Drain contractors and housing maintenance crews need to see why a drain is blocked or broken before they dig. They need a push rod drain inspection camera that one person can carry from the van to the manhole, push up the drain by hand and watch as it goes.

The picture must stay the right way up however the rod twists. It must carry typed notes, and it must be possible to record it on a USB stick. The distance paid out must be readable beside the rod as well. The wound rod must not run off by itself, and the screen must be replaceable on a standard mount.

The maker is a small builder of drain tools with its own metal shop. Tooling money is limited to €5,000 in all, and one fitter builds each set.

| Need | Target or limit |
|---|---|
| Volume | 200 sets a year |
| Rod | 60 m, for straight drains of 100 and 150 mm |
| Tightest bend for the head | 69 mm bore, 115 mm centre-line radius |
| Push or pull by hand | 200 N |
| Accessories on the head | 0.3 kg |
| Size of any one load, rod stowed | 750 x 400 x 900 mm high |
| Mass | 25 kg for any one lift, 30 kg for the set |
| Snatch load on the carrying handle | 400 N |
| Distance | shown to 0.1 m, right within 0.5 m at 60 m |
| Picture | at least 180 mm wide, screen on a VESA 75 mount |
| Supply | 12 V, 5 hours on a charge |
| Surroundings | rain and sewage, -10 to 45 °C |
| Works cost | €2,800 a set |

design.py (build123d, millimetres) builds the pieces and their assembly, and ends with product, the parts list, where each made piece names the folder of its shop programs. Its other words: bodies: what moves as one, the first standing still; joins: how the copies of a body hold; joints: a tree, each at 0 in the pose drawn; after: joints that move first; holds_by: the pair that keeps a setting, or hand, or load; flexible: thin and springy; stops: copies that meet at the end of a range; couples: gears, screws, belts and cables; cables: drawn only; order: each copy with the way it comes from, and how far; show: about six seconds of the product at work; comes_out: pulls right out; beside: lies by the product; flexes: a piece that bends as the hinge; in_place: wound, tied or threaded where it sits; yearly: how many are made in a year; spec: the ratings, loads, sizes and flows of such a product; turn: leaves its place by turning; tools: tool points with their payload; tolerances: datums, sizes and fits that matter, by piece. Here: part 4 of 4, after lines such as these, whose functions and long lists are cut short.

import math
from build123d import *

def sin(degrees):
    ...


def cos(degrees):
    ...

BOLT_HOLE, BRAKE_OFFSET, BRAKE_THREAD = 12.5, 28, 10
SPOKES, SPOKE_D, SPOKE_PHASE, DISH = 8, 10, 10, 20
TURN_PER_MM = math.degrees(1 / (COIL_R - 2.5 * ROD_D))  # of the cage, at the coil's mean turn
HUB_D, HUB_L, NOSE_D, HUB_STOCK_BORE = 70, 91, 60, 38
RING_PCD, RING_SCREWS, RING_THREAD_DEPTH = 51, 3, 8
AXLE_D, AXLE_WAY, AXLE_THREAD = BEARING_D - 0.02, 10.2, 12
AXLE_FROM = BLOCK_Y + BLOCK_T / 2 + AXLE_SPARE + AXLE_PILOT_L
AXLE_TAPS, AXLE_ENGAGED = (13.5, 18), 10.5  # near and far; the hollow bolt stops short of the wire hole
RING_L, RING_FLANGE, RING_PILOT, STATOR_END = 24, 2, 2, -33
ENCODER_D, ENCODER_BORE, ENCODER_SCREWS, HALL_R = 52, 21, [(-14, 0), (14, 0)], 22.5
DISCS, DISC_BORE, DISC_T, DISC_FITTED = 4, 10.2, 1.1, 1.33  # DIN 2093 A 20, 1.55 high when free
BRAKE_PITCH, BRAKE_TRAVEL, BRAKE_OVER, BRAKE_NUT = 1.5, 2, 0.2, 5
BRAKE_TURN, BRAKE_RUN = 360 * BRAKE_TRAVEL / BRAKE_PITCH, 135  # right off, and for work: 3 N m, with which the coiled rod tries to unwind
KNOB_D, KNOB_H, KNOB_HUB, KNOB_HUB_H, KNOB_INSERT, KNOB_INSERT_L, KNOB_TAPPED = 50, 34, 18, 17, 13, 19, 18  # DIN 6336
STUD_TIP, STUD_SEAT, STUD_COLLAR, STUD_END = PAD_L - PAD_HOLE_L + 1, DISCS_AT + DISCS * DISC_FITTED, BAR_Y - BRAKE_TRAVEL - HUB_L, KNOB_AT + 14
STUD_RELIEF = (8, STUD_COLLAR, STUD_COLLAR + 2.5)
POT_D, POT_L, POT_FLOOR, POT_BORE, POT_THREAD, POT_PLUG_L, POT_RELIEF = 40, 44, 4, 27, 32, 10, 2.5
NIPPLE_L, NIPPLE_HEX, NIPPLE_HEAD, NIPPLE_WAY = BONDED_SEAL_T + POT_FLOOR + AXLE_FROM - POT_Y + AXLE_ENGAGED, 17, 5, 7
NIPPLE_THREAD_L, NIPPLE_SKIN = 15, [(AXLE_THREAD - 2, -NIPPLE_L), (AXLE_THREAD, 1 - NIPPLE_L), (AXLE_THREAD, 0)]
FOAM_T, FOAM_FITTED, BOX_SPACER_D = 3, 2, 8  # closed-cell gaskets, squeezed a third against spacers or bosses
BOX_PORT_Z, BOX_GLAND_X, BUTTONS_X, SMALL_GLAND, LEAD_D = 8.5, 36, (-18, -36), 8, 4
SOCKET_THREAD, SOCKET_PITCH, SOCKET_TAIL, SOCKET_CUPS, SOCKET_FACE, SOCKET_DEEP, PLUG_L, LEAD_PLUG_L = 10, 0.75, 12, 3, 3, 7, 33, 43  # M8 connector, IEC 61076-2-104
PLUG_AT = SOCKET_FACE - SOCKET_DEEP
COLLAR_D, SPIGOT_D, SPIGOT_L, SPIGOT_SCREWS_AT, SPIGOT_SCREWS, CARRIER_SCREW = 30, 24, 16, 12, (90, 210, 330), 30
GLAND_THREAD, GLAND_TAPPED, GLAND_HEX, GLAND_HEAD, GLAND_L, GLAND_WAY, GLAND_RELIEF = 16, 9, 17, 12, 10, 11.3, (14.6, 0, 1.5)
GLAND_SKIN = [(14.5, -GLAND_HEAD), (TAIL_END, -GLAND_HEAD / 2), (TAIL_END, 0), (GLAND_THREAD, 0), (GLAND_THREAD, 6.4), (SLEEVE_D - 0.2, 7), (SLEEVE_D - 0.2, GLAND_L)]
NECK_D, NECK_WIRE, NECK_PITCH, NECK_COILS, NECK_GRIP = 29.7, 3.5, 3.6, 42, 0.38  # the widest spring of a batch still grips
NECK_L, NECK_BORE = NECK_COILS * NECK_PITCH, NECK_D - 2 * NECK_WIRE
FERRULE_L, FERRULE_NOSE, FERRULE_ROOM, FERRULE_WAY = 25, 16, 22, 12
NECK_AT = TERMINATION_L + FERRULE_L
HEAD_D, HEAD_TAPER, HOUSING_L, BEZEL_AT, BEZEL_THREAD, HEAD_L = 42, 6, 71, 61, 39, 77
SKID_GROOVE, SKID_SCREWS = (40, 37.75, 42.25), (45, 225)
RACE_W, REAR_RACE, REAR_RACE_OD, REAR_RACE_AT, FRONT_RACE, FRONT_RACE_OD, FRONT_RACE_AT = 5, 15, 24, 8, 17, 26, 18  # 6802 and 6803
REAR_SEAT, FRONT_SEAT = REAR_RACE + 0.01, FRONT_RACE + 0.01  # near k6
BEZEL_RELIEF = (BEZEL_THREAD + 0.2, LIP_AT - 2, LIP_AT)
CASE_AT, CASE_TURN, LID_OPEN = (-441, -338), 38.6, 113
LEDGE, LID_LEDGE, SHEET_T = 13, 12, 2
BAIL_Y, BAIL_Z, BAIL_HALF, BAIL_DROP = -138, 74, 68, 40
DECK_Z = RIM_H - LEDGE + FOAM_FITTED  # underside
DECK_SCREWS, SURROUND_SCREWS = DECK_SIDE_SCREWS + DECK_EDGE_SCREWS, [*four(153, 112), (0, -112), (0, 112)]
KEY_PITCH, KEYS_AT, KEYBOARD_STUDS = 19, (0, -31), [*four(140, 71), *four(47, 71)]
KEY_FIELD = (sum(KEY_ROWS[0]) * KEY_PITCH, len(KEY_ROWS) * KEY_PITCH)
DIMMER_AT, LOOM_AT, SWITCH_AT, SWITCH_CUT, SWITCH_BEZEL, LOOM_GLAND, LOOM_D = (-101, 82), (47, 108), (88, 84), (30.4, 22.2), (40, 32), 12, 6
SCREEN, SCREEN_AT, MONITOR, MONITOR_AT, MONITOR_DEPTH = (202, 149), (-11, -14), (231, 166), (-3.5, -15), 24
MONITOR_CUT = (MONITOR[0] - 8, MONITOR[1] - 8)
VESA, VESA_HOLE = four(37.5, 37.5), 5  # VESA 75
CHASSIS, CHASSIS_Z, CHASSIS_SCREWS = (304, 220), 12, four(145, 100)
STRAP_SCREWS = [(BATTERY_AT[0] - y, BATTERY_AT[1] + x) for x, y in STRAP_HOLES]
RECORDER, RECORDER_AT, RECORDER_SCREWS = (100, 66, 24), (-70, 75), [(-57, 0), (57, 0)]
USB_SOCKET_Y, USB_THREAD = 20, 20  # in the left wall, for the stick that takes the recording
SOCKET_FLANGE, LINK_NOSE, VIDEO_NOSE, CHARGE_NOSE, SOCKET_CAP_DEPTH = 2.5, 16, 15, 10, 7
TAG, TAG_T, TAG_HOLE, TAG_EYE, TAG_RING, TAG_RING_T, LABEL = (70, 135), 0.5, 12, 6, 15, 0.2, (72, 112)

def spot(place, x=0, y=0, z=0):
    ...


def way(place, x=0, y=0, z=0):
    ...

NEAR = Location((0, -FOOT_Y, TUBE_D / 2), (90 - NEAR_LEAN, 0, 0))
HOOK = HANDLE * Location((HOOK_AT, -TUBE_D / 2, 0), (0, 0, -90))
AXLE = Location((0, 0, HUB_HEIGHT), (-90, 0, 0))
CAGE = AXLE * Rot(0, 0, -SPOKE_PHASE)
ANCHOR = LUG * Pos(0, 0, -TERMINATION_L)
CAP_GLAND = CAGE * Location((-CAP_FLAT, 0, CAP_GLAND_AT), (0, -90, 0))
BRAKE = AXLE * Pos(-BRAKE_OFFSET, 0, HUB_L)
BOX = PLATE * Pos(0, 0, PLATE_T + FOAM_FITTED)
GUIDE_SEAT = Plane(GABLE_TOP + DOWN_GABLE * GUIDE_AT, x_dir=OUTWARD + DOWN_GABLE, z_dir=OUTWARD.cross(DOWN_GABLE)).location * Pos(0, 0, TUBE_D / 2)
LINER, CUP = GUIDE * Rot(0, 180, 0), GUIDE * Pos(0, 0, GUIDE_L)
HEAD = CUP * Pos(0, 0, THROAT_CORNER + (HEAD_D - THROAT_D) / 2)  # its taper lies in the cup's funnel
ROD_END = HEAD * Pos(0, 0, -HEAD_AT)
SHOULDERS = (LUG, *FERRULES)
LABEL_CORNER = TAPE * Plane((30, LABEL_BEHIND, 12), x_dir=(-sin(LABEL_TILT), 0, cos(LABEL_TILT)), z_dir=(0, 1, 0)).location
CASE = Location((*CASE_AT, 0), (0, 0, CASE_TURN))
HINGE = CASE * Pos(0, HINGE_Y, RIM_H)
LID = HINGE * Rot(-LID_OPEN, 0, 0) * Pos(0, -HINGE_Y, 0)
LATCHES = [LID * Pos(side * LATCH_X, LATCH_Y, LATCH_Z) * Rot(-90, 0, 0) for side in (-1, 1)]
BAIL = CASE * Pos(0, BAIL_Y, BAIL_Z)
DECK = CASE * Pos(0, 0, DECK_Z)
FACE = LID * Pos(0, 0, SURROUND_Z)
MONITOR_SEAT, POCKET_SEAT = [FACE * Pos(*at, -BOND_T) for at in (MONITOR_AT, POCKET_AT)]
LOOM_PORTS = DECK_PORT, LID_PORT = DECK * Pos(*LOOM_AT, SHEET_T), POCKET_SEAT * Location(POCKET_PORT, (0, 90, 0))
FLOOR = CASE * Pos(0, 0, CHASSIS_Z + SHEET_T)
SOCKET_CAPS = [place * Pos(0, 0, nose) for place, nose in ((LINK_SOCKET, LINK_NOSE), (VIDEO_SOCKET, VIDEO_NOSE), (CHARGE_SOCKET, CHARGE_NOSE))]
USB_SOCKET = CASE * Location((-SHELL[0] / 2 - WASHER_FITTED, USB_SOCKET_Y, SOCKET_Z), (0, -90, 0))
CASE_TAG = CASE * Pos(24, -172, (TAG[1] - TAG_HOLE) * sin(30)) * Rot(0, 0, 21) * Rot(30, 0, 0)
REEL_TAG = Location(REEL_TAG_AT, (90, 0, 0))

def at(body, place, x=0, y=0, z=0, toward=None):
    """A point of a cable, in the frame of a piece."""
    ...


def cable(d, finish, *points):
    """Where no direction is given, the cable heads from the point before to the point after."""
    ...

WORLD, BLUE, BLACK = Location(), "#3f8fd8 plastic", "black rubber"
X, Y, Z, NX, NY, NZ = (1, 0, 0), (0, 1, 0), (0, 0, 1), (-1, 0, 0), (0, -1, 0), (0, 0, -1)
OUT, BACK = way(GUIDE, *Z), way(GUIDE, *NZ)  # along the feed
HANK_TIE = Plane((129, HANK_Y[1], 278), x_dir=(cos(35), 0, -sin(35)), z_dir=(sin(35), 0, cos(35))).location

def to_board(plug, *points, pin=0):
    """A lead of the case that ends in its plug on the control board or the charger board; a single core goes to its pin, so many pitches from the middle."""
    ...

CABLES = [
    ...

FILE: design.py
    cable(3, BLACK, *to_board("keyboard", at("stand", DECK, 30, KEYS_AT[1] + KEY_FIELD[1] / 2 + 5, -9, Y))),
    cable(3, BLACK, *to_board("recorder", at("stand", FLOOR, RECORDER_AT[0] + RECORDER[0] / 2, 82, 16, X), at("stand", CASE, 60, 66, 50))),
    cable(4, BLACK, at("stand", USB_SOCKET, 0, 0, -20, NZ), at("stand", CASE, -138, 32, 46), at("stand", FLOOR, RECORDER_AT[0] - RECORDER[0] / 2, 60, 14, X)),
    # Loom: it passes a gland in the pocket and one in the deck, and lies in a loop in the pocket when the lid is shut
    cable(LOOM_D, BLACK, *to_board("monitor", at("lid", FACE, -13, MONITOR_AT[1] + MONITOR_CUT[1] / 2, 16, Y), at("lid", LID_PORT, 0, -20, -29, Y), at("lid", LID_PORT, 0, 0, -9, Z), at("lid", LID_PORT, 0, 0, 22, Z),
                                   at("lid", POCKET_SEAT, -12, -2, -3, (0, 0.3, -1)), at("stand", DECK_PORT, 0, 0, 22, NZ), at("stand", DECK_PORT, 0, 0, -9, NZ), at("stand", CASE, 85, 68, 54))),
    # Lanyards of the sockets' caps, and the twine round the hank and on the tags
    *[cable(1.5, "black nylon cord", at("stand", cap, r, 0, -2, X), at("stand", cap, r + drop, 0, 4 - nose / 2, NZ), at("stand", cap, r + 0.7, 0, 1.5 - nose, NX))
      for cap, r, nose, drop in zip(SOCKET_CAPS, (10, 7.2, 7.2), (LINK_NOSE, VIDEO_NOSE, CHARGE_NOSE), (36, 16, 16))],
    cable(2, "grey cotton", *[at("stand", HANK_TIE, 34 * cos(45 * k), 15 * sin(45 * k)) for k in range(9)]),
    cable(1.5, "white cotton", at("stand", WORLD, -3, -50, 690), at("stand", WORLD, -8, -12, 714), at("stand", WORLD, -26, 45, 712), at("stand", REEL_TAG, 0, 4, 4, NZ)),
    cable(1.5, "white cotton", at("case handle", CASE_TAG, 0, 3.5, TAG_T / 2, Y), at("case handle", CASE, 24, -152, 52), at("case handle", BAIL, 24, -7, 12 - BAIL_DROP)),
]


def copies(name, *numbers):
    return [f"{name}-{n}" for n in numbers]


def put(names, source, travel, **more):
    return {"put": [names] if isinstance(names, str) else names, "from": source, "travel": travel, **more}


def spigot_screws(n):
    return copies("Spigot screw", *range(3 * n - 2, 3 * n + 1))


def spigot_parts(n):
    return [*[f"{name}-{n}" for name in ("Socket carrier", "Carrier O-ring", "Socket O-ring", "Bulkhead socket", "Carrier screw")], *spigot_screws(n)]


def fit_carrier(n):
    """The socket is screwed into its carrier on the bench, then soldered, and the two are pushed in."""
    out, back = way(SHOULDERS[n - 1], *Z), way(SHOULDERS[n - 1], *NZ)
    return [{"group": f"carrier {n}", "steps": [{"put": [f"Socket carrier-{n}"]}, put(f"Carrier O-ring-{n}", back, 8), put(f"Socket O-ring-{n}", out, 5), put(f"Bulkhead socket-{n}", out, 18)]},
            put(f"@carrier {n}", out, 20), put(f"Carrier screw-{n}", way(SHOULDERS[n - 1], cos(CARRIER_SCREW), sin(CARRIER_SCREW)), 10)]


def fit_termination(n):
    """Gland screw and sleeve are threaded on the rod, and its end is potted, before the carrier goes in."""
    back = way(SHOULDERS[n - 1], *NZ)
    return {"group": f"termination {n}", "steps": [{"put": [f"Termination-{n}"]}, put(f"Rod sleeve-{n}", back, 22), put(f"Gland screw-{n}", back, 15), *fit_carrier(n)]}


def lock_spigot(n):
    place = SHOULDERS[n - 1]
    return [{"put": [screw], "path": [way(place, 8 * cos(angle), 8 * sin(angle)), way(place, z=30)]} for screw, angle in zip(spigot_screws(n), SPIGOT_SCREWS)]


def screwed(d, pitch, start, end, male=True, x=0, y=0):
    return {"male": male, "d": d, "pitch": pitch, "from": [x, y, start], "to": [x, y, end]}


def made(folder, material, finish, *threads):
    return {"folder": folder, "material": material, "finish": finish, **({"threads": list(threads)} if threads else {})}


def bought(name, material, finish, grams, *threads, **more):
    return {"bought": name, "material": material, "finish": finish, "grams": grams, **({"threads": list(threads)} if threads else {}), **more}


STEEL, S355, SS316, ALLOY, SHEET, ACETAL = "mild steel S235", "structural steel S355", "stainless steel 316", "aluminium 6061-T6", "aluminium 5052-H32", "acetal (POM)"
GREEN, DARK_GREEN, SOOT, BRIGHT, CASE_BLACK = "#2c6147 paint", "#24332c paint", "#262626 paint", "stainless steel", "#2b2a2c plastic"
# The maker drills the case for five sockets and fixes the bosses for its panels; here it comes so
HARD_CASE = "watertight hard case 376 x 286 x 148 with latches, handle and panel inserts, drilled for five sockets"
SLIP_RING, CAPSULE = "through-bore slip ring 20 x 42, six gold circuits of 2 A", "bearingless miniature slip ring 12.5 with gold wire brushes, four circuits of 1 A, 0.15 mN m"
MONITOR_NAME, SWITCH_NAME, DIMMER_NAME = "10 inch LCD video monitor 12 V 7 W, two inputs, bonded front glass and membrane keys, front IP65", "waterproof green rocker switch 12 V 10 A, IP67", "waterproof potentiometer 10k linear with knob, IP67"
CAMERA_NAME, KNOB_NAME = "colour CCD camera module 12 V 1.2 W, PAL, with f/2 lens", "star knob 50, M10 threaded bush, DIN 6336"
GLAND_NAME = "nylon cable gland M12 x 1.5 with sealing ring and locknut, cable 3.5 to 7 mm, IP68"
NEAR_OUT, LID_IN, LID_OUT, CASE_RIGHT, CASE_LEFT = way(NEAR, *Z), way(LID, *NZ), way(LID, *Z), way(CASE, *X), way(CASE, *NX)
HEAD_PARTS = ["Ferrule-2", "Skid-1", *copies("Skid screw", 1, 2), "Head housing-1", "Rope stop-2", *spigot_parts(3), "Cord plug-2", "Capsule shaft-1", "Rear bearing outer ring-1", "Front bearing outer ring-1",
              "Bearing sleeve-1", "Can bush-1", "Bush O-ring-1", "LED window-1", "Window O-ring-1", "Lens tube-1", "Lens window-1", "Bezel-1"]

product = {
    "name": "Push-rod drain inspection camera",
    "yearly": 200,
    "pieces": {
        "Near loop": made("near_loop", STEEL, GREEN),
        "Far loop": made("far_loop", STEEL, DARK_GREEN),
        "Brace": made("brace", STEEL, GREEN),
        "Crossbar": made("crossbar", STEEL, SOOT),
        "Axle block": made("axle_block", STEEL, GREEN),
        "Handle": made("handle", STEEL, SOOT),
        "Cable hook": made("cable_hook", S355, SOOT),
        "Box plate": made("box_plate", STEEL, GREEN),
        "Guide plate": made("guide_plate", STEEL, DARK_GREEN),
        "Guide tube": made("guide_tube", STEEL, SOOT),
        "Guide liner": made("guide_liner", ACETAL, "black plastic"),
        "Head cup": made("head_cup", ACETAL, "black plastic"),
        "Axle": made("axle", "stainless steel 303", BRIGHT, screwed(AXLE_THREAD, 1.75, AXLE_FROM, AXLE_FROM + AXLE_TAPS[0], False)),
        "Hollow bolt": made("hollow_bolt", "brass C360", "brass", screwed(AXLE_THREAD, 1.75, NIPPLE_THREAD_L - NIPPLE_L, -NIPPLE_L)),
        "Junction pot": made("junction_pot", ALLOY, "black anodised"),
        "Junction board": made("junction_board", "FR4", "green"),
        "Box gasket": made("box_gasket", "foam", "black foam"),
        "Counter box": made("counter_box", ALLOY, "#6b5c56 paint"),
        "Counter window": made("counter_window", "acrylic", "clear"),
        "Counter board": made("counter_board", "FR4", "green"),
        "Encoder board": made("encoder_board", "FR4", "green"),
        "Brake pad": made("brake_pad", "phenolic laminate", "#6b4426 plastic"),
        "Brake stud": made("brake_stud", "stainless steel 303", BRIGHT, screwed(BRAKE_THREAD, BRAKE_PITCH, STUD_RELIEF[2], STUD_END)),
        "Hub": made("hub", STEEL, "#7a7066 paint"),
        "Spoke": made("spoke", S355, SOOT),
        "Hoop": made("hoop", S355, SOOT),
        "Anchor lug": made("anchor_lug", STEEL, SOOT),
        "Bearing spacer": made("bearing_spacer", ALLOY, "aluminium"),
        "Hub cap": made("hub_cap", ALLOY, "black anodised"),
        "Termination": made("termination", SS316, BRIGHT, screwed(GLAND_THREAD, 1, 0, GLAND_TAPPED, False)),
        "Gland screw": made("gland_screw", SS316, BRIGHT, screwed(GLAND_THREAD, 1, GLAND_RELIEF[2], GLAND_SKIN[-2][1])),
        "Socket carrier": made("socket_carrier", SS316, BRIGHT),
        "Ferrule": made("ferrule", SS316, BRIGHT),
        "Neck spring": made("neck_spring", "stainless spring steel 301", BRIGHT),
        "Skid": made("skid", ACETAL, "black plastic"),
        "Head housing": made("head_housing", SS316, BRIGHT, screwed(BEZEL_THREAD, 1, BEZEL_AT + 2, HOUSING_L)),
        "Bezel": made("bezel", SS316, BRIGHT, screwed(BEZEL_THREAD, 1, BEZEL_AT, BEZEL_RELIEF[1], False)),
        "LED window": made("led_window", "acrylic", "clear"),
        "Lens tube": made("lens_tube", ALLOY, "black anodised"),
        "Bearing sleeve": made("bearing_sleeve", ALLOY, "aluminium"),
        "Can bush": made("can_bush", "PTFE", "white plastic"),
        "Camera can": made("camera_can", ALLOY, "aluminium"),
        "Levelling weight": made("levelling_weight", "brass C360", "brass"),
        "Lamp board": made("lamp_board", "FR4", "white"),
        "Chassis": made("chassis", SHEET, "aluminium"),
        "Battery strap": made("battery_strap", SHEET, "aluminium"),
        "Control board": made("control_board", "FR4", "green"),
        "Charger board": made("charger_board", "FR4", "green"),
        "Panel gasket": made("panel_gasket", "foam", "black foam"),
        "Keyboard gasket": made("keyboard_gasket", "foam", "black foam"),
        "Deck": made("deck", SHEET, "#87928a paint"),
        "Surround": made("surround", SHEET, "#e2e3ea paint"),
        "Loom pocket": made("loom_pocket", "PA12", "black plastic"),
        "Monitor seal": made("monitor_seal", "foam", "grey foam"),
        "Pocket seal": made("pocket_seal", "foam", "black foam"),
        "Monitor yoke": made("monitor_yoke", SHEET, "aluminium"),
        "Tag": {**made("tag", "card", "#f0707f card"), "flexible": True},
        "Label": made("label", "card", "white card"),

        "Push rod": bought("60 m glass-fibre push rod cable, 11 mm, coax and four cores", "HDPE", BLUE, 9000),
        "Grip": bought("foam grip tape, wound to 33", "foam", "#55534e foam", 15, flexible=True),
        "Tag string": bought("cotton twine 1.5 mm", "fabric", "white cotton", 0.3, flexible=True),
        "Tag ring": bought("self-adhesive reinforcing ring 15 x 6", "card", "#e8c8c0 card", 0.03, flexible=True),
        "Rod sleeve": bought("rubber sleeve 15 x 11 x 10", "rubber NBR", BLACK, 1),
        "Wire bush": bought("rubber sleeve 6.3 x 4 x 6", "rubber NBR", BLACK, 0.1),
        "Battery pad": bought("self-adhesive foam strip 30 x 6", "foam", "black foam", 2),
        "Label tape": bought("cloth adhesive tape 14 mm", "fabric", "#d9c29c fabric", 1),
        "Label pouch": bought("clear laminating pouch 82 x 136", "PET", "clear", 5),
        "Hub bearing inner ring": {"bought": "BEARING 6004"},
        "Hub bearing outer ring": {"bought": "BEARING 6004"},
        "Rear bearing inner ring": {"bought": "BEARING 6802"},
        "Rear bearing outer ring": {"bought": "BEARING 6802"},
        "Front bearing inner ring": {"bought": "BEARING 6803"},
        "Front bearing outer ring": {"bought": "BEARING 6803"},
        "Shaft circlip": bought("shaft circlip DIN 471 20 x 1.2, groove 19 x 1.3, stainless", "stainless spring steel 301", BRIGHT, 1.3, flexible=True),
        "Bore circlip": bought("bore circlip DIN 472 42 x 1.75, groove 44.5 x 1.85", "spring steel", "blackened steel", 5.4, flexible=True),
        "Can snap ring": bought("shaft snap ring SW 17 x 1.2, groove 16.4 x 1.3", "spring steel", "blackened steel", 0.9, flexible=True),
        "Lead tie": bought("cable tie 2.5 x 100, weatherproof", "PA6", "black plastic", 0.2, flexible=True),
        "Hub seal": bought("rotary shaft seal 20 x 42 x 7, type AS, nbr", "rubber NBR", BLACK, 14),
        "Cap seal": bought("rotary shaft seal 20 x 35 x 7, type AS, nbr", "rubber NBR", BLACK, 10),
        "Cap O-ring": {"bought": "ORING 60x1.5"},
        "Window O-ring": {"bought": "ORING 31.5x1.5"},
        "Bush O-ring": {"bought": "ORING 31x1.5"},
        "Socket O-ring": {"bought": "ORING 10x1"},
        "Carrier O-ring": {"bought": "ORING 12.5x1.5"},
        "Bolt seal": bought("bonded seal M12, 12.7 x 18 x 1.5, nitrile, 400 bar", "stainless steel 316", BRIGHT, 1),
        "Box spacer": bought("stainless spacer washer 4.3 x 8 x 2", "stainless steel 304", BRIGHT, 0.6),
        "Rope stop": bought("swaged stop 4 x 5 for 2 mm coated wire rope", "stainless steel 316", BRIGHT, 0.4),
        "Slip ring rotor": bought(SLIP_RING, "aluminium", "black anodised", 55),
        "Slip ring stator": bought(SLIP_RING, "aluminium", "aluminium", 25, *[screwed(2, 0.4, STATOR_END, STATOR_END + 5.2, False, x, y) for x, y in ENCODER_SCREWS]),
        "Capsule body": bought(CAPSULE, "PC", "black plastic", 2),
        "Capsule shaft": bought(CAPSULE, "PC", "black plastic", 1),
        "Encoder magnet": bought("50-pole encoder magnet ring 50 x 40 x 3", "ferrite", "dark grey", 8),
        "Camera module": bought(CAMERA_NAME, "FR4", "green", 15),
        "Lens": bought(CAMERA_NAME, "glass", "black plastic", 3),
        "Lens window": bought("sapphire window 14 x 4", "glass", "clear", 2.5),
        "Bulkhead socket": bought("circular connector M8 A, 4 pins, panel, front mount, 30 V, 3 A", "brass", "nickel", 6.3, screwed(SOCKET_THREAD, SOCKET_PITCH, 0, -SOCKET_TAIL), screwed(8, 1, PLUG_AT, SOCKET_FACE, False)),
        "Cord plug": bought("moulded cord plug M8 A, 4 pins, 3 A, IP68", "TPU", "black plastic", 5, screwed(8, 1, 0, SOCKET_DEEP)),
        "Lead plug": bought("circular cable plug M8 A, 4 pins, straight, 30 V, 3 A", "PA6", "black plastic", 6, screwed(8, 1, 0, SOCKET_DEEP)),
        "Brake knob": bought(KNOB_NAME, "PA6-GF30", "black plastic", 34),
        "Knob bush": bought(KNOB_NAME, "zinc steel", "zinc steel", 7.6, screwed(BRAKE_THREAD, BRAKE_PITCH, 0, KNOB_TAPPED, False)),
        "Disc spring": bought("disc spring DIN 2093 A, 20 x 10.2 x 1.1, 1520 N, stainless", "stainless spring steel 301", BRIGHT, 2),
        "Pot plug": bought("blanking plug M32 x 1.5 with seal, IP68", "PA6", "black plastic", 11, screwed(POT_THREAD, 1.5, 0, -POT_PLUG_L)),
        "Link gland": bought("nylon cable gland M12 x 1.5 for a tapped hole, cable 3.5 to 7 mm, IP68", "PA6", "black plastic", 4, screwed(12, 1.5, 0, -7)),
        "Lead gland": bought("cable gland M8 x 1.25, cable 3 to 5 mm, IP68", "PA6", "black plastic", 2, screwed(SMALL_GLAND, 1.25, 0, -5)),
        "Link plug": bought("sealed circular cable plug 16 mm, 6 contacts, 5 A, IP67", "brass", "nickel", 24),
        "Loom gland": bought(GLAND_NAME, "PA6", "black plastic", 4, screwed(LOOM_GLAND, 1.5, 0, -7)),
        "Loom gland nut": bought(GLAND_NAME, "PA6", "black plastic", 1, screwed(LOOM_GLAND, 1.5, 0, 5, False)),
        "Zero button": bought("sealed push button M8, momentary, 1 A, IP67", "stainless steel 316", BRIGHT, 4, screwed(8, 0.75, 0, -6)),
        "Counter display": bought("four-digit serial LCD display 5 V, with rows of four and three pins", "glass", "#eef0ee plastic", 9),
        "Case base": bought(HARD_CASE, "PP", CASE_BLACK, 1450, *[screwed(4, 0.7, z, z - 10, False, x, y) for places, z in ((DECK_SCREWS, DECK_Z), (CHASSIS_SCREWS + STRAP_SCREWS, CHASSIS_Z)) for x, y in places]),
        "Case lid": bought(HARD_CASE, "PP", CASE_BLACK, 950, *[screwed(4, 0.7, LID_LEDGE - FOAM_FITTED, LID_LEDGE - FOAM_FITTED + 10, False, x, y) for x, y in SURROUND_SCREWS]),
        "Latch": bought(HARD_CASE, "ABS", CASE_BLACK, 14),
        "Case handle": bought(HARD_CASE, "PP", CASE_BLACK, 35),
        "Lid seal": bought(HARD_CASE, "foam", "black foam", 10),
        "Hinge pin": bought(HARD_CASE, "stainless steel 304", BRIGHT, 5.5),
        "Case pin": bought(HARD_CASE, "stainless steel 304", BRIGHT, 4),
        "Monitor": bought(MONITOR_NAME, "ABS", "#cfd0d8 plastic", 620, *[screwed(4, 0.7, MONITOR_DEPTH, MONITOR_DEPTH - 8, False, x, y) for x, y in VESA]),
        "Screen": bought(MONITOR_NAME, "glass", "#2f3b48 plastic", 110),
        "Remote eye": bought(MONITOR_NAME, "PC", "black plastic", 0.3),
        "Keyboard": bought("sealed compact panel keyboard, PS/2, 5 V, 19 mm pitch, front IP67", "ABS", "#d8d8c6 plastic", 420),
        "Recorder": bought("video recorder module 12 V 3.5 W for a USB stick, serial control, loop-through input, closes its file on power loss", "aluminium", "black anodised", 160),
        "Battery": bought("LiFePO4 battery pack 12.8 V 12.8 Ah (164 Wh) with protection board and 10k NTC thermistor, four leads", "ABS", "#2a4f9a plastic", 1500),
        "Main switch": bought(SWITCH_NAME, "PA6", "black plastic", 12),
        "Rocker": bought(SWITCH_NAME, "PC", "#5f8a4a plastic", 2),
        "Dimmer": bought(DIMMER_NAME, "zinc", "zinc steel", 7, screwed(7, 0.75, 0, 7)),
        "Dimmer nut": bought("panel nut M7 x 0.75", "brass", "nickel", 0.8, screwed(7, 0.75, 0, 2, False)),
        "Dimmer knob": bought(DIMMER_NAME, "ABS", "black plastic", 5),
        "Switch gasket": bought("rubber panel gasket 40 x 32 x 1 for a 30 x 22 rocker", "rubber EPDM", BLACK, 0.7),
        "Dimmer seal": bought("rubber sealing washer 7 x 12 x 1", "rubber EPDM", BLACK, 0.1),
        "Link socket": bought("sealed circular panel socket 16 mm, 6 contacts, 5 A, IP67", "brass", "nickel", 18, screwed(16, 1, 0, -13), screwed(16, 1, SOCKET_FLANGE, LINK_NOSE)),
        "Link socket nut": bought("panel nut M16 x 1", "brass", "nickel", 3, screwed(16, 1, 0, 3, False)),
        "Link socket cap": bought("sealing cap M16 x 1 with lanyard", "brass", "nickel", 10, screwed(16, 1, SOCKET_FLANGE + 1.5 - LINK_NOSE, 0.5, False)),
        "Socket cap": bought("rubber sealing cap for a 12 mm socket, with lanyard", "rubber EPDM", BLACK, 1),
        "Video socket": bought("sealed BNC panel socket 75 ohm, IP67", "brass", "nickel", 12, screwed(12, 1, 0, -13)),
        "Charge socket": bought("keyed two-pole charging socket M12, 5 A, IP67", "PA6", "black plastic", 3, screwed(12, 1, 0, -13)),
        "Fuse holder": bought("sealed panel fuse holder with 3 A fuse 5 x 20, IP67", "PBT-GF30", "black plastic", 5, screwed(12, 1, 0, -13)),
        "USB socket": bought("USB A panel socket M20 with sealing cap and lead", "PA6", "black plastic", 14, screwed(USB_THREAD, 1, 0, -13)),
        "USB socket nut": bought("panel nut M20 x 1", "brass", "nickel", 4, screwed(USB_THREAD, 1, 0, 3, False)),
        "USB socket seal": bought("rubber sealing washer 20 x 25 x 1", "rubber EPDM", BLACK, 0.2),
        "Link socket seal": bought("rubber sealing washer 16 x 21 x 1", "rubber EPDM", BLACK, 0.2),
        "Socket seal": bought("rubber sealing washer 12 x 16 x 1", "rubber EPDM", BLACK, 0.1),
        "Socket nut": bought("panel nut M12 x 1", "brass", "nickel", 2, screwed(12, 1, 0, 3, False)),

        # Thread lock goes on axle bolt, hollow bolt, the set screws in metal and the screws of guide, slip ring, weight and spigots; on the axle bolt and the counter's buttons it also seals.
        # None comes near the acrylic: bezel and gland screws get silicone grease. Neither is a piece
        "Axle bolt": {"bought": "ISO4762 M12x25", "finish": BRIGHT},
        "Axle washer": {"bought": "ISO7089 M12", "finish": BRIGHT},
        "Brake washer": {"bought": "ISO7089 M10", "finish": BRIGHT},
        "Brake nut": {"bought": "ISO4035 M10", "finish": BRIGHT},
        "Pot screw": {"bought": "ISO4026 M5x6", "finish": BRIGHT},
        "Carrier screw": {"bought": "ISO4026 M3x4", "finish": BRIGHT},
        "Spigot screw": {"bought": "ISO10642 M3x6", "finish": BRIGHT},
        "Guide screw": {"bought": "ISO10642 M3x8", "finish": BRIGHT},
        "Skid screw": {"bought": "ISO4026 M4x8", "finish": BRIGHT},
        "Deck washer": {"bought": "NYLON M4"},
        "Surround washer": {"bought": "NYLON M4"},
        "Stator screw": {"bought": "ISO4762 M3x4"},
        "Cap screw": {"bought": "ISO4026 M4x5", "finish": BRIGHT},
        "Small screw": {"bought": "ISO4762 M2x6"},
        "Slip ring screw": {"bought": "ISO4762 M3x8"},
        "Board screw": {"bought": "ISO7380 M3x5"},
        "Box screw": {"bought": "ISO7380 M4x25", "finish": BRIGHT},
        "Chassis screw": {"bought": "ISO7380 M4x8"},
        "Monitor screw": {"bought": "ISO7380 M4x8"},
        "Strap screw": {"bought": "ISO7380 M4x10"},
        "Panel screw": {"bought": "ISO7380 M4x10", "finish": BRIGHT},
        "Clinch nut": {"bought": "CLINCH M4"},
        "Standoff": {"bought": "STANDOFF M3x10"},
        "Keyboard stud": {"bought": "STUD M3x12", "finish": "#87928a paint"},
        "Keyboard nut": {"bought": "ISO10511 M3"},
        "Yoke stud": {"bought": "STUD M3x10", "finish": "#e2e3ea paint"},
        "Yoke nut": {"bought": "ISO10511 M3"},
    },
    "bodies": {
        "stand": ["Near loop-1"],
        "cage": ["Hub-1", *copies("Spoke", *range(1, SPOKES + 1)), "Hoop-1", "Anchor lug-1", "Push rod-1", *copies("Hub bearing outer ring", 1, 2), "Bearing spacer-1", *copies("Bore circlip", 1, 2), "Hub seal-1",
                 "Slip ring rotor-1", *copies("Slip ring screw", 1, 2, 3), "Cap O-ring-1", "Hub cap-1", "Cap seal-1", "Encoder magnet-1", *copies("Cap screw", 1, 2, 3), "Lead gland-3",
                 "Termination-1", "Rod sleeve-1", "Gland screw-1", *spigot_parts(1), "Lead plug-1", *copies("Lead tie", 1, 2)],
        "brake": ["Brake stud-1", "Brake knob-1", "Knob bush-1", "Brake nut-1", *copies("Disc spring", *range(1, DISCS + 1)), "Brake washer-1", "Brake pad-1"],
        "rod end": ["Termination-2", "Rod sleeve-2", "Gland screw-2", *spigot_parts(2), "Cord plug-1", "Ferrule-1", "Rope stop-1", "Neck spring-1"],
        "head": HEAD_PARTS,
        "camera": ["Camera can-1", "Rear bearing inner ring-1", "Front bearing inner ring-1", "Can snap ring-1", "Capsule body-1", "Levelling weight-1", *copies("Small screw", 3, 4), "Camera module-1", "Lens-1", "Lamp board-1"],
        "lid": ["Case lid-1", "Lid seal-1", *copies("Case pin", 3, 4), "Panel gasket-2", "Surround-1", "Loom pocket-1", "Monitor-1", "Screen-1", "Remote eye-1", "Monitor yoke-1",
                "Monitor seal-1", "Pocket seal-1", "Loom gland-2", "Loom gland nut-2", *copies("Surround washer", *range(1, 7)),
                *[copy for name in ("Yoke stud", "Yoke nut", "Monitor screw") for copy in copies(name, 1, 2, 3, 4)], *copies("Panel screw", *range(9, 15))],
        "left latch": ["Latch-1"],
        "right latch": ["Latch-2"],
        "case handle": ["Case handle-1", "Tag-2", "Tag ring-2"],  # the tag hangs loose on its string
        "dimmer": ["Dimmer knob-1"],
    },
    "joins": [
        # MIG fillets on stand and cage. Each loop and the hoop is also butt-welded to itself, which no pair can say
        *[[brace, loop, "weld"] for brace in copies("Brace", 1, 2) for loop in ("Near loop-1", "Far loop-1")],
        *[[a, b, "weld"] for a, b in [("Crossbar-1", "Far loop-1"), ("Handle-1", "Far loop-1"), ("Axle block-1", "Near loop-1"), ("Box plate-1", "Near loop-1"),
                                      ("Handle-1", "Axle block-1"), ("Cable hook-1", "Handle-1"), ("Guide plate-1", "Far loop-1"), ("Guide tube-1", "Guide plate-1"), ("Anchor lug-1", "Spoke-5")]],
        *[[spoke, other, "weld"] for spoke in copies("Spoke", *range(1, SPOKES + 1)) for other in ("Hub-1", "Hoop-1")],
        # The neck is screwed on, and grips each ferrule's groove by its own spring
        ["Neck spring-1", "Ferrule-1", "press"], ["Neck spring-1", "Ferrule-2", "press"],
        *[[a, b, "press"] for a, b in [("Hub bearing outer ring-1", "Hub-1"), ("Hub bearing outer ring-2", "Hub-1"), ("Hub seal-1", "Hub-1"), ("Cap seal-1", "Hub cap-1"),
                                       ("Rear bearing inner ring-1", "Camera can-1"), ("Front bearing inner ring-1", "Camera can-1"), ("Wire bush-1", "Axle-1"),
                                       ("Socket cap-1", "Video socket-1"), ("Socket cap-2", "Charge socket-1")]],
        *[[part, "Chassis-1", "press"] for part in copies("Clinch nut", 1, 2) + copies("Standoff", *range(1, 9))],
        *[[pin, "Case base-1", "press"] for pin in copies("Hinge pin", 1, 2) + copies("Case pin", 1, 2)],
        *[[part, "Case lid-1", "press"] for part in ("Lid seal-1", *copies("Case pin", 3, 4))],
        # The studs go in before their panel is coated
        *[[stud, panel, "press"] for name, panel, count in (("Keyboard stud", "Deck-1", 8), ("Yoke stud", "Surround-1", 4)) for stud in copies(name, *range(1, count + 1))],
        *[[a, b, "glue"] for a, b in [("Grip-1", "Handle-1"), ("Encoder magnet-1", "Hub cap-1"), ("Counter window-1", "Counter box-1"), ("Lens window-1", "Lens tube-1"), ("Lens tube-1", "LED window-1"), ("Capsule shaft-1", "Head housing-1"),
                                      ("Capsule body-1", "Camera can-1"), ("Camera module-1", "Camera can-1"), ("Lamp board-1", "Camera can-1"), ("Battery pad-1", "Battery-1"),
                                      ("Label tape-1", "Handle-1"), ("Label pouch-1", "Label tape-1"), ("Label-1", "Label pouch-1"), ("Tag ring-1", "Tag-1"), ("Tag ring-2", "Tag-2"),
                                      ("Monitor seal-1", "Surround-1"), ("Monitor seal-1", "Monitor-1"), ("Pocket seal-1", "Surround-1"), ("Pocket seal-1", "Loom pocket-1")]],
        ["Tag string-1", "Grip-1", "tie"], ["Tag string-1", "Tag-1", "tie"], *[[tie, "Spoke-5", "tie"] for tie in copies("Lead tie", 1, 2)],
        ["Counter display-1", "Counter board-1", "solder"],
        ["Main switch-1", "Deck-1", "snap"], ["Loom pocket-1", "Surround-1", "snap"],
    ],
    "joints": [
        # Only the camera end comes out of the guide: the rod is anchored in the cage, and bends with the drain
        {"name": "feed", "type": "slide", "on": "stand", "moves": "rod end", "at": spot(ROD_END), "axis": OUT, "range": [0, 60000], "comes_out": True, "after": {"brake": BRAKE_RUN}},
        # The bearings turn without end; the rod's length allows 33 turns
        {"name": "cage", "type": "hinge", "on": "stand", "moves": "cage", "at": spot(AXLE), "axis": NY, "after": {"brake": BRAKE_RUN}, "holds_by": ["Brake pad-1", "Hub-1"]},
        {"name": "brake", "type": "screw", "on": "stand", "moves": "brake", "at": spot(BRAKE), "axis": Y, "pitch": BRAKE_PITCH, "range": [0, BRAKE_TURN]},
        # The neck has no ball: its spring bends along its whole length
        {"name": "neck", "type": "ball", "on": "rod end", "moves": "head", "at": spot(ROD_END, z=NECK_AT + NECK_L / 2), "axis": OUT, "range": {"tilt": [-90, 90], "lean": [-90, 90], "turn": [-15, 15]},
         "flexes": "Neck spring-1", "after": {"feed": 500}},
        {"name": "levelling", "type": "hinge", "on": "head", "moves": "camera", "at": spot(HEAD), "axis": OUT},
        {"name": "lid", "type": "hinge", "on": "stand", "moves": "lid", "at": spot(HINGE), "axis": CASE_RIGHT, "range": [0, LID_OPEN]},
        *[{"name": name, "type": "hinge", "on": "lid", "moves": name, "at": spot(place), "axis": CASE_RIGHT, "range": [0, 90]} for name, place in zip(("left latch", "right latch"), LATCHES)],
        {"name": "case handle", "type": "hinge", "on": "stand", "moves": "case handle", "at": spot(BAIL), "axis": CASE_LEFT, "range": [0, 90], "holds_by": "hand"},
        {"name": "dimmer", "type": "hinge", "on": "stand", "moves": "dimmer", "at": spot(DECK, *DIMMER_AT), "axis": NZ, "range": [-150, 150]},
    ],
    "stops": [
        {"joint": "feed", "at": 0, "between": ["Head housing-1", "Head cup-1"]},
        {"joint": "brake", "at": 0, "between": ["Brake pad-1", "Hub-1"]},
        {"joint": "brake", "at": BRAKE_TURN, "between": ["Brake stud-1", "Crossbar-1"]},
        {"joint": "lid", "at": 0, "between": ["Case lid-1", "Case base-1"]},
        {"joint": "lid", "at": LID_OPEN, "between": ["Case lid-1", "Case base-1"]},
    ],
    # The pushed rod turns the cage. The ratio changes by about 8% either way with the layer, and the coil stays drawn full
    "couples": [{"follows": "cage", "drive": "feed", "ratio": TURN_PER_MM, "cable": True}],
    "cables": CABLES,
    "beside": ["Case base-1"],
    "tolerances": {
        "Hub": {"general": "ISO 2768-mK", "features": [{"at": [0, 0, HUB_L / 2], "size": "JS7"}]},
        "Head housing": {"general": "ISO 2768-mK", "features": [{"at": [d / 2, 0, z + RACE_W / 2], "size": "H7"} for d, z in ((REAR_RACE_OD, REAR_RACE_AT), (FRONT_RACE_OD, FRONT_RACE_AT))]},
        "Camera can": {"general": "ISO 2768-mK", "features": [{"at": [d / 2, 0, z + RACE_W / 2], "size": "h6"} for d, z in ((REAR_SEAT, REAR_RACE_AT), (FRONT_SEAT, FRONT_RACE_AT))]},
    },
    # Leads are laid and joined as their pieces go in, and the welded groups are coated before anything is fitted
    "order": [
        {"group": "stand", "steps": [
            {"put": ["Far loop-1"]}, put(copies("Brace", 1, 2), NY, 20), put("Crossbar-1", NY, 20), *[put(piece, way(GUIDE_SEAT, *Z), 20) for piece in ("Guide plate-1", "Guide tube-1")], put("Near loop-1", NY, 20),
            put("Box plate-1", NEAR_OUT, 20), put("Axle block-1", Z, 20), put("Handle-1", (0, -sin(30), cos(30)), 30), put("Cable hook-1", way(HOOK, *X), 20)]},
        {"put": ["@stand"]},
        put("Brake stud-1", NY, 40), *[put(disc, NY, 15) for disc in copies("Disc spring", *range(DISCS, 0, -1))], put("Brake washer-1", NY, 12), put("Brake pad-1", NY, 10),
        {"group": "cage", "steps": [
            {"put": ["Hub-1"]}, *[put(f"Spoke-{k + 1}", way(CAGE, cos(360 / SPOKES * k), sin(360 / SPOKES * k)), 30) for k in range(SPOKES)], put("Hoop-1", Y, 20), put("Anchor lug-1", NY, 20),
            put(["Hub bearing outer ring-1", "Hub bearing inner ring-1"], NY, 25), put("Bore circlip-1", NY, 12), put("Bearing spacer-1", Y, 90), put(["Hub bearing outer ring-2", "Hub bearing inner ring-2"], Y, 30),
            put("Bore circlip-2", Y, 15), put("Axle-1", Y, 170), put("Shaft circlip-1", NY, 70), put("Shaft circlip-2", Y, 30), put("Hub seal-1", Y, 25),
            put(["Slip ring rotor-1", "Slip ring stator-1"], NY, 60), put(copies("Slip ring screw", 1, 2, 3), NY, 40), put("Stator screw-1", Z, 20),
            put("Encoder board-1", NY, 30), put(copies("Small screw", 1, 2), NY, 10), put("Wire bush-1", NZ, 10),
            {"group": "cap", "steps": [{"put": ["Hub cap-1"]}, put("Cap seal-1", Y, 70), put("Encoder magnet-1", Y, 60), put("Cap O-ring-1", Y, 15), put("Lead gland-3", way(CAP_GLAND, *Z), 10)]},
            put("@cap", NY, 80), *[put(f"Cap screw-{k + 1}", way(CAGE, cos(120 * k), sin(120 * k)), 10) for k in range(RING_SCREWS)]]},
        # With its anchor trailing, the cage passes in 3 mm clear of the crossbar, and is then pushed across so that its pilot enters
        {"put": ["@cage"], "turn": {"at": spot(AXLE), "axis": Y, "angle": 180}, "path": [[0, -3, 0], [700, 0, 0]]},
        put("Axle washer-1", Y, 10), put("Axle bolt-1", Y, 30), put("Brake nut-1", Y, 25), put(["Brake knob-1", "Knob bush-1"], Y, 20),
        put("Junction pot-1", NY, 40), put("Bolt seal-1", NY, 45), put("Hollow bolt-1", NY, 95), put("Pot screw-1", X, 10),
        put("Link gland-1", NX, 10), put("Lead gland-1", Z, 6), put("Junction board-1", NY, 15), put("Pot plug-1", NY, 15),
        {"put": ["Guide liner-1"], "path": [way(LINER, z=18), [0, 0, -90], [0, 150, 0]]}, put("Head cup-1", OUT, 18), put(copies("Guide screw", 1, 3), Z, 10), put(copies("Guide screw", 2, 4), NZ, 10),
        {"group": "counter", "steps": [
            {"put": ["Counter box-1"]}, put("Counter window-1", NEAR_OUT, 5), put(["Lead gland-2", *copies("Zero button", 1, 2)], way(BOX, *Y), 15),
            {"group": "counter board", "steps": [{"put": ["Counter board-1"]}, put("Counter display-1", NEAR_OUT, 10)]},
            put("@counter board", way(BOX, *NZ), 25), put(copies("Board screw", 1, 2, 3, 4), way(BOX, *NZ), 20)]},
        put("Box gasket-1", NEAR_OUT, 10), put(copies("Box spacer", 1, 2, 3, 4), NEAR_OUT, 10), put("@counter", NEAR_OUT, 8), put(copies("Box screw", 1, 2, 3, 4), NEAR_OUT, 30),
        {"put": ["Push rod-1"], "in_place": "wound"},
        fit_termination(1), put("@termination 1", way(ANCHOR, *NZ), 22), *lock_spigot(1), put("Lead plug-1", way(ANCHOR, *Z), 10), {"put": copies("Lead tie", 1, 2), "in_place": "tied"},
        # The rod is drawn out through the guide, and terminated. The coiled cord is plugged on, and the neck slid over it; its far plug is then
        # stretched out of the neck and coupled to the head, which slides in without turning. Pushing the rod back parks the head.
        {"group": "camera end", "steps": [
            fit_termination(2), {"put": ["@termination 2"]}, put("Cord plug-1", OUT, 10),
            {"group": "neck", "steps": [{"put": ["Neck spring-1"]}, *[put(f"Ferrule-{n}", source, FERRULE_NOSE + 2, lead=NECK_PITCH, at=spot(ROD_END)) for n, source in ((1, BACK), (2, OUT))],
                                        put("Rope stop-1", BACK, 25), put("Rope stop-2", OUT, 25)]},
            put("@neck", OUT, 50), *lock_spigot(2),
            {"group": "head", "steps": [
                {"put": ["Head housing-1"]},
                {"group": "can", "steps": [{"put": ["Camera can-1"]}, put("Levelling weight-1", NZ, 20), put(copies("Small screw", 3, 4), OUT, 35), put("Bearing sleeve-1", BACK, 55),
                                           put(["Front bearing inner ring-1", "Front bearing outer ring-1"], BACK, 20), put("Can snap ring-1", BACK, 15), put(["Rear bearing inner ring-1", "Rear bearing outer ring-1"], BACK, 10),
                                           put(["Capsule body-1", "Capsule shaft-1"], BACK, 15), put(["Camera module-1", "Lens-1"], OUT, 30), put("Lamp board-1", OUT, 15)]},
                put("@can", OUT, 72), put("Can bush-1", OUT, 20), put("Bush O-ring-1", OUT, 10),
                {"group": "window", "steps": [{"put": ["LED window-1"]}, put("Lens tube-1", OUT, 15), put("Lens window-1", OUT, 10), put("Window O-ring-1", BACK, 10)]},
                put("@window", OUT, 15), put("Bezel-1", OUT, 20), *fit_carrier(3), put("Cord plug-2", BACK, 10)]},
            put("@head", OUT, 50), *lock_spigot(3), put("Skid-1", OUT, 75), *[put(f"Skid screw-{k + 1}", way(HEAD, cos(angle), sin(angle)), 12) for k, angle in enumerate(SKID_SCREWS)]]},
        put("@camera end", OUT, 400),
        {"put": ["Grip-1"], "in_place": "wound"}, {"put": ["Label tape-1"], "in_place": "wound"},
        {"group": "label", "steps": [{"put": ["Label pouch-1"]}, put("Label-1", way(LABEL_CORNER, *Y), 130)]}, put("@label", NX, 100), put("Tag-1", NX, 200), put("Tag ring-1", NY, 3),
        {"put": ["Tag string-1"], "in_place": "tied"}, put("Link plug-1", NY, 30),

        {"put": ["Case base-1", "Case lid-1", "Lid seal-1", "Case handle-1", *copies("Latch", 1, 2), *copies("Hinge pin", 1, 2), *copies("Case pin", 1, 2, 3, 4)], "from": NX, "travel": 100},
        {"group": "chassis", "steps": [
            {"put": ["Chassis-1"]}, put(copies("Clinch nut", 1, 2) + copies("Standoff", *range(1, 9)), NZ, 15), put(["Recorder-1", "Control board-1", "Charger board-1"], Z, 20),
            put(copies("Chassis screw", 5, 6) + copies("Board screw", *range(5, 13)), Z, 15)]},
        put("@chassis", Z, 110), put(copies("Chassis screw", 1, 2, 3, 4), Z, 15), put("Battery pad-1", Z, 110), put("Battery-1", Z, 110), put("Battery strap-1", Z, 100), put(copies("Strap screw", 1, 2), Z, 15),
        put("USB socket seal-1", CASE_LEFT, 25), put("USB socket-1", CASE_LEFT, 25), put("USB socket nut-1", CASE_RIGHT, 20),
        put(["Link socket seal-1", *copies("Socket seal", 1, 2, 3)], CASE_RIGHT, 25),
        put(["Link socket-1", "Video socket-1", "Charge socket-1", "Fuse holder-1"], CASE_RIGHT, 25), put(["Link socket nut-1", *copies("Socket nut", 1, 2, 3)], CASE_LEFT, 20),
        put(["Link socket cap-1", *copies("Socket cap", 1, 2)], CASE_RIGHT, 40),
        {"group": "deck", "steps": [
            {"put": ["Deck-1"]}, put(copies("Keyboard stud", *range(1, 9)), Z, 15), put("Keyboard gasket-1", NZ, 15), put("Keyboard-1", NZ, 20), put(copies("Keyboard nut", *range(1, 9)), NZ, 10),
            put("Switch gasket-1", Z, 5), put(["Main switch-1", "Rocker-1"], Z, 35), put("Dimmer seal-1", NZ, 5), put("Dimmer-1", NZ, 15), put("Dimmer nut-1", Z, 10), put("Dimmer knob-1", Z, 15),
            put("Loom gland-1", Z, 10), put("Loom gland nut-1", NZ, 10)]},
        put("Panel gasket-1", Z, 30), put("@deck", Z, 50), put(copies("Deck washer", *range(1, 9)), Z, 10), put(copies("Panel screw", *range(1, 9)), Z, 15),
        {"group": "screen", "steps": [
            {"put": ["Surround-1"]}, put(copies("Yoke stud", 1, 2, 3, 4), LID_IN, 15), put(["Monitor seal-1", "Pocket seal-1"], LID_IN, 5),
            put("Loom pocket-1", LID_IN, 40), put("Loom gland-2", way(LID_PORT, *Z), 10), put("Loom gland nut-2", way(LID_PORT, *NZ), 10), put("Monitor yoke-1", LID_OUT, 30), put(copies("Yoke nut", 1, 2, 3, 4), LID_OUT, 10),
            put(["Monitor-1", "Screen-1", "Remote eye-1"], LID_IN, 30), put(copies("Monitor screw", 1, 2, 3, 4), LID_OUT, 12)]},
        put("Panel gasket-2", LID_IN, 20), put("@screen", LID_IN, 50), put(copies("Surround washer", *range(1, 7)), LID_IN, 10), put(copies("Panel screw", *range(9, 15)), LID_IN, 15),
        put("Tag-2", NY, 50), put("Tag ring-2", way(CASE_TAG, *Z), 5),
    ],
    "show": [
        {"move": {"brake": BRAKE_RUN}, "seconds": 0.4},
        {"light": True, "seconds": 0.2},
        {"move": {"dimmer": 120}, "seconds": 0.3},
        {"move": {"feed": 500}, "seconds": 1.6},
        {"move": {"neck.tilt": 60, "neck.lean": 25, "neck.turn": 15, "levelling": -15}, "seconds": 1},
        {"move": {"neck.tilt": 0, "neck.lean": 0, "neck.turn": 0, "levelling": 0}, "seconds": 0.8},
        {"move": {"feed": 0}, "seconds": 1.2},
        {"move": {"brake": 0, "lid": LID_OPEN}, "seconds": 0.8},
        {"move": {"left latch": 90, "right latch": 90}, "seconds": 0.3},
    ],
    "tools": [{"on": "Lens window-1", "at": spot(HEAD, z=HEAD_L - 0.5), "payload_kg": 0.3}],  # what the head may carry of accessories, such as a larger skid or a battery sonde; none is part of the set
    "spec": {"grams": 28000, "volts": 12, "watts": 16, "run_hours": 5, "use": "outdoor, wet", "celsius": [-10, 45], "mates": [["Monitor yoke-1", "VESA 75"]],
             "loads": [{"on": "Grip-1", "newtons": 400, "way": Z}, {"joint": "cage", "newton_metres": 10}, {"joint": "brake", "newton_metres": 6.5}, {"on": "Head housing-1", "newtons": 200, "way": BACK}]},
}
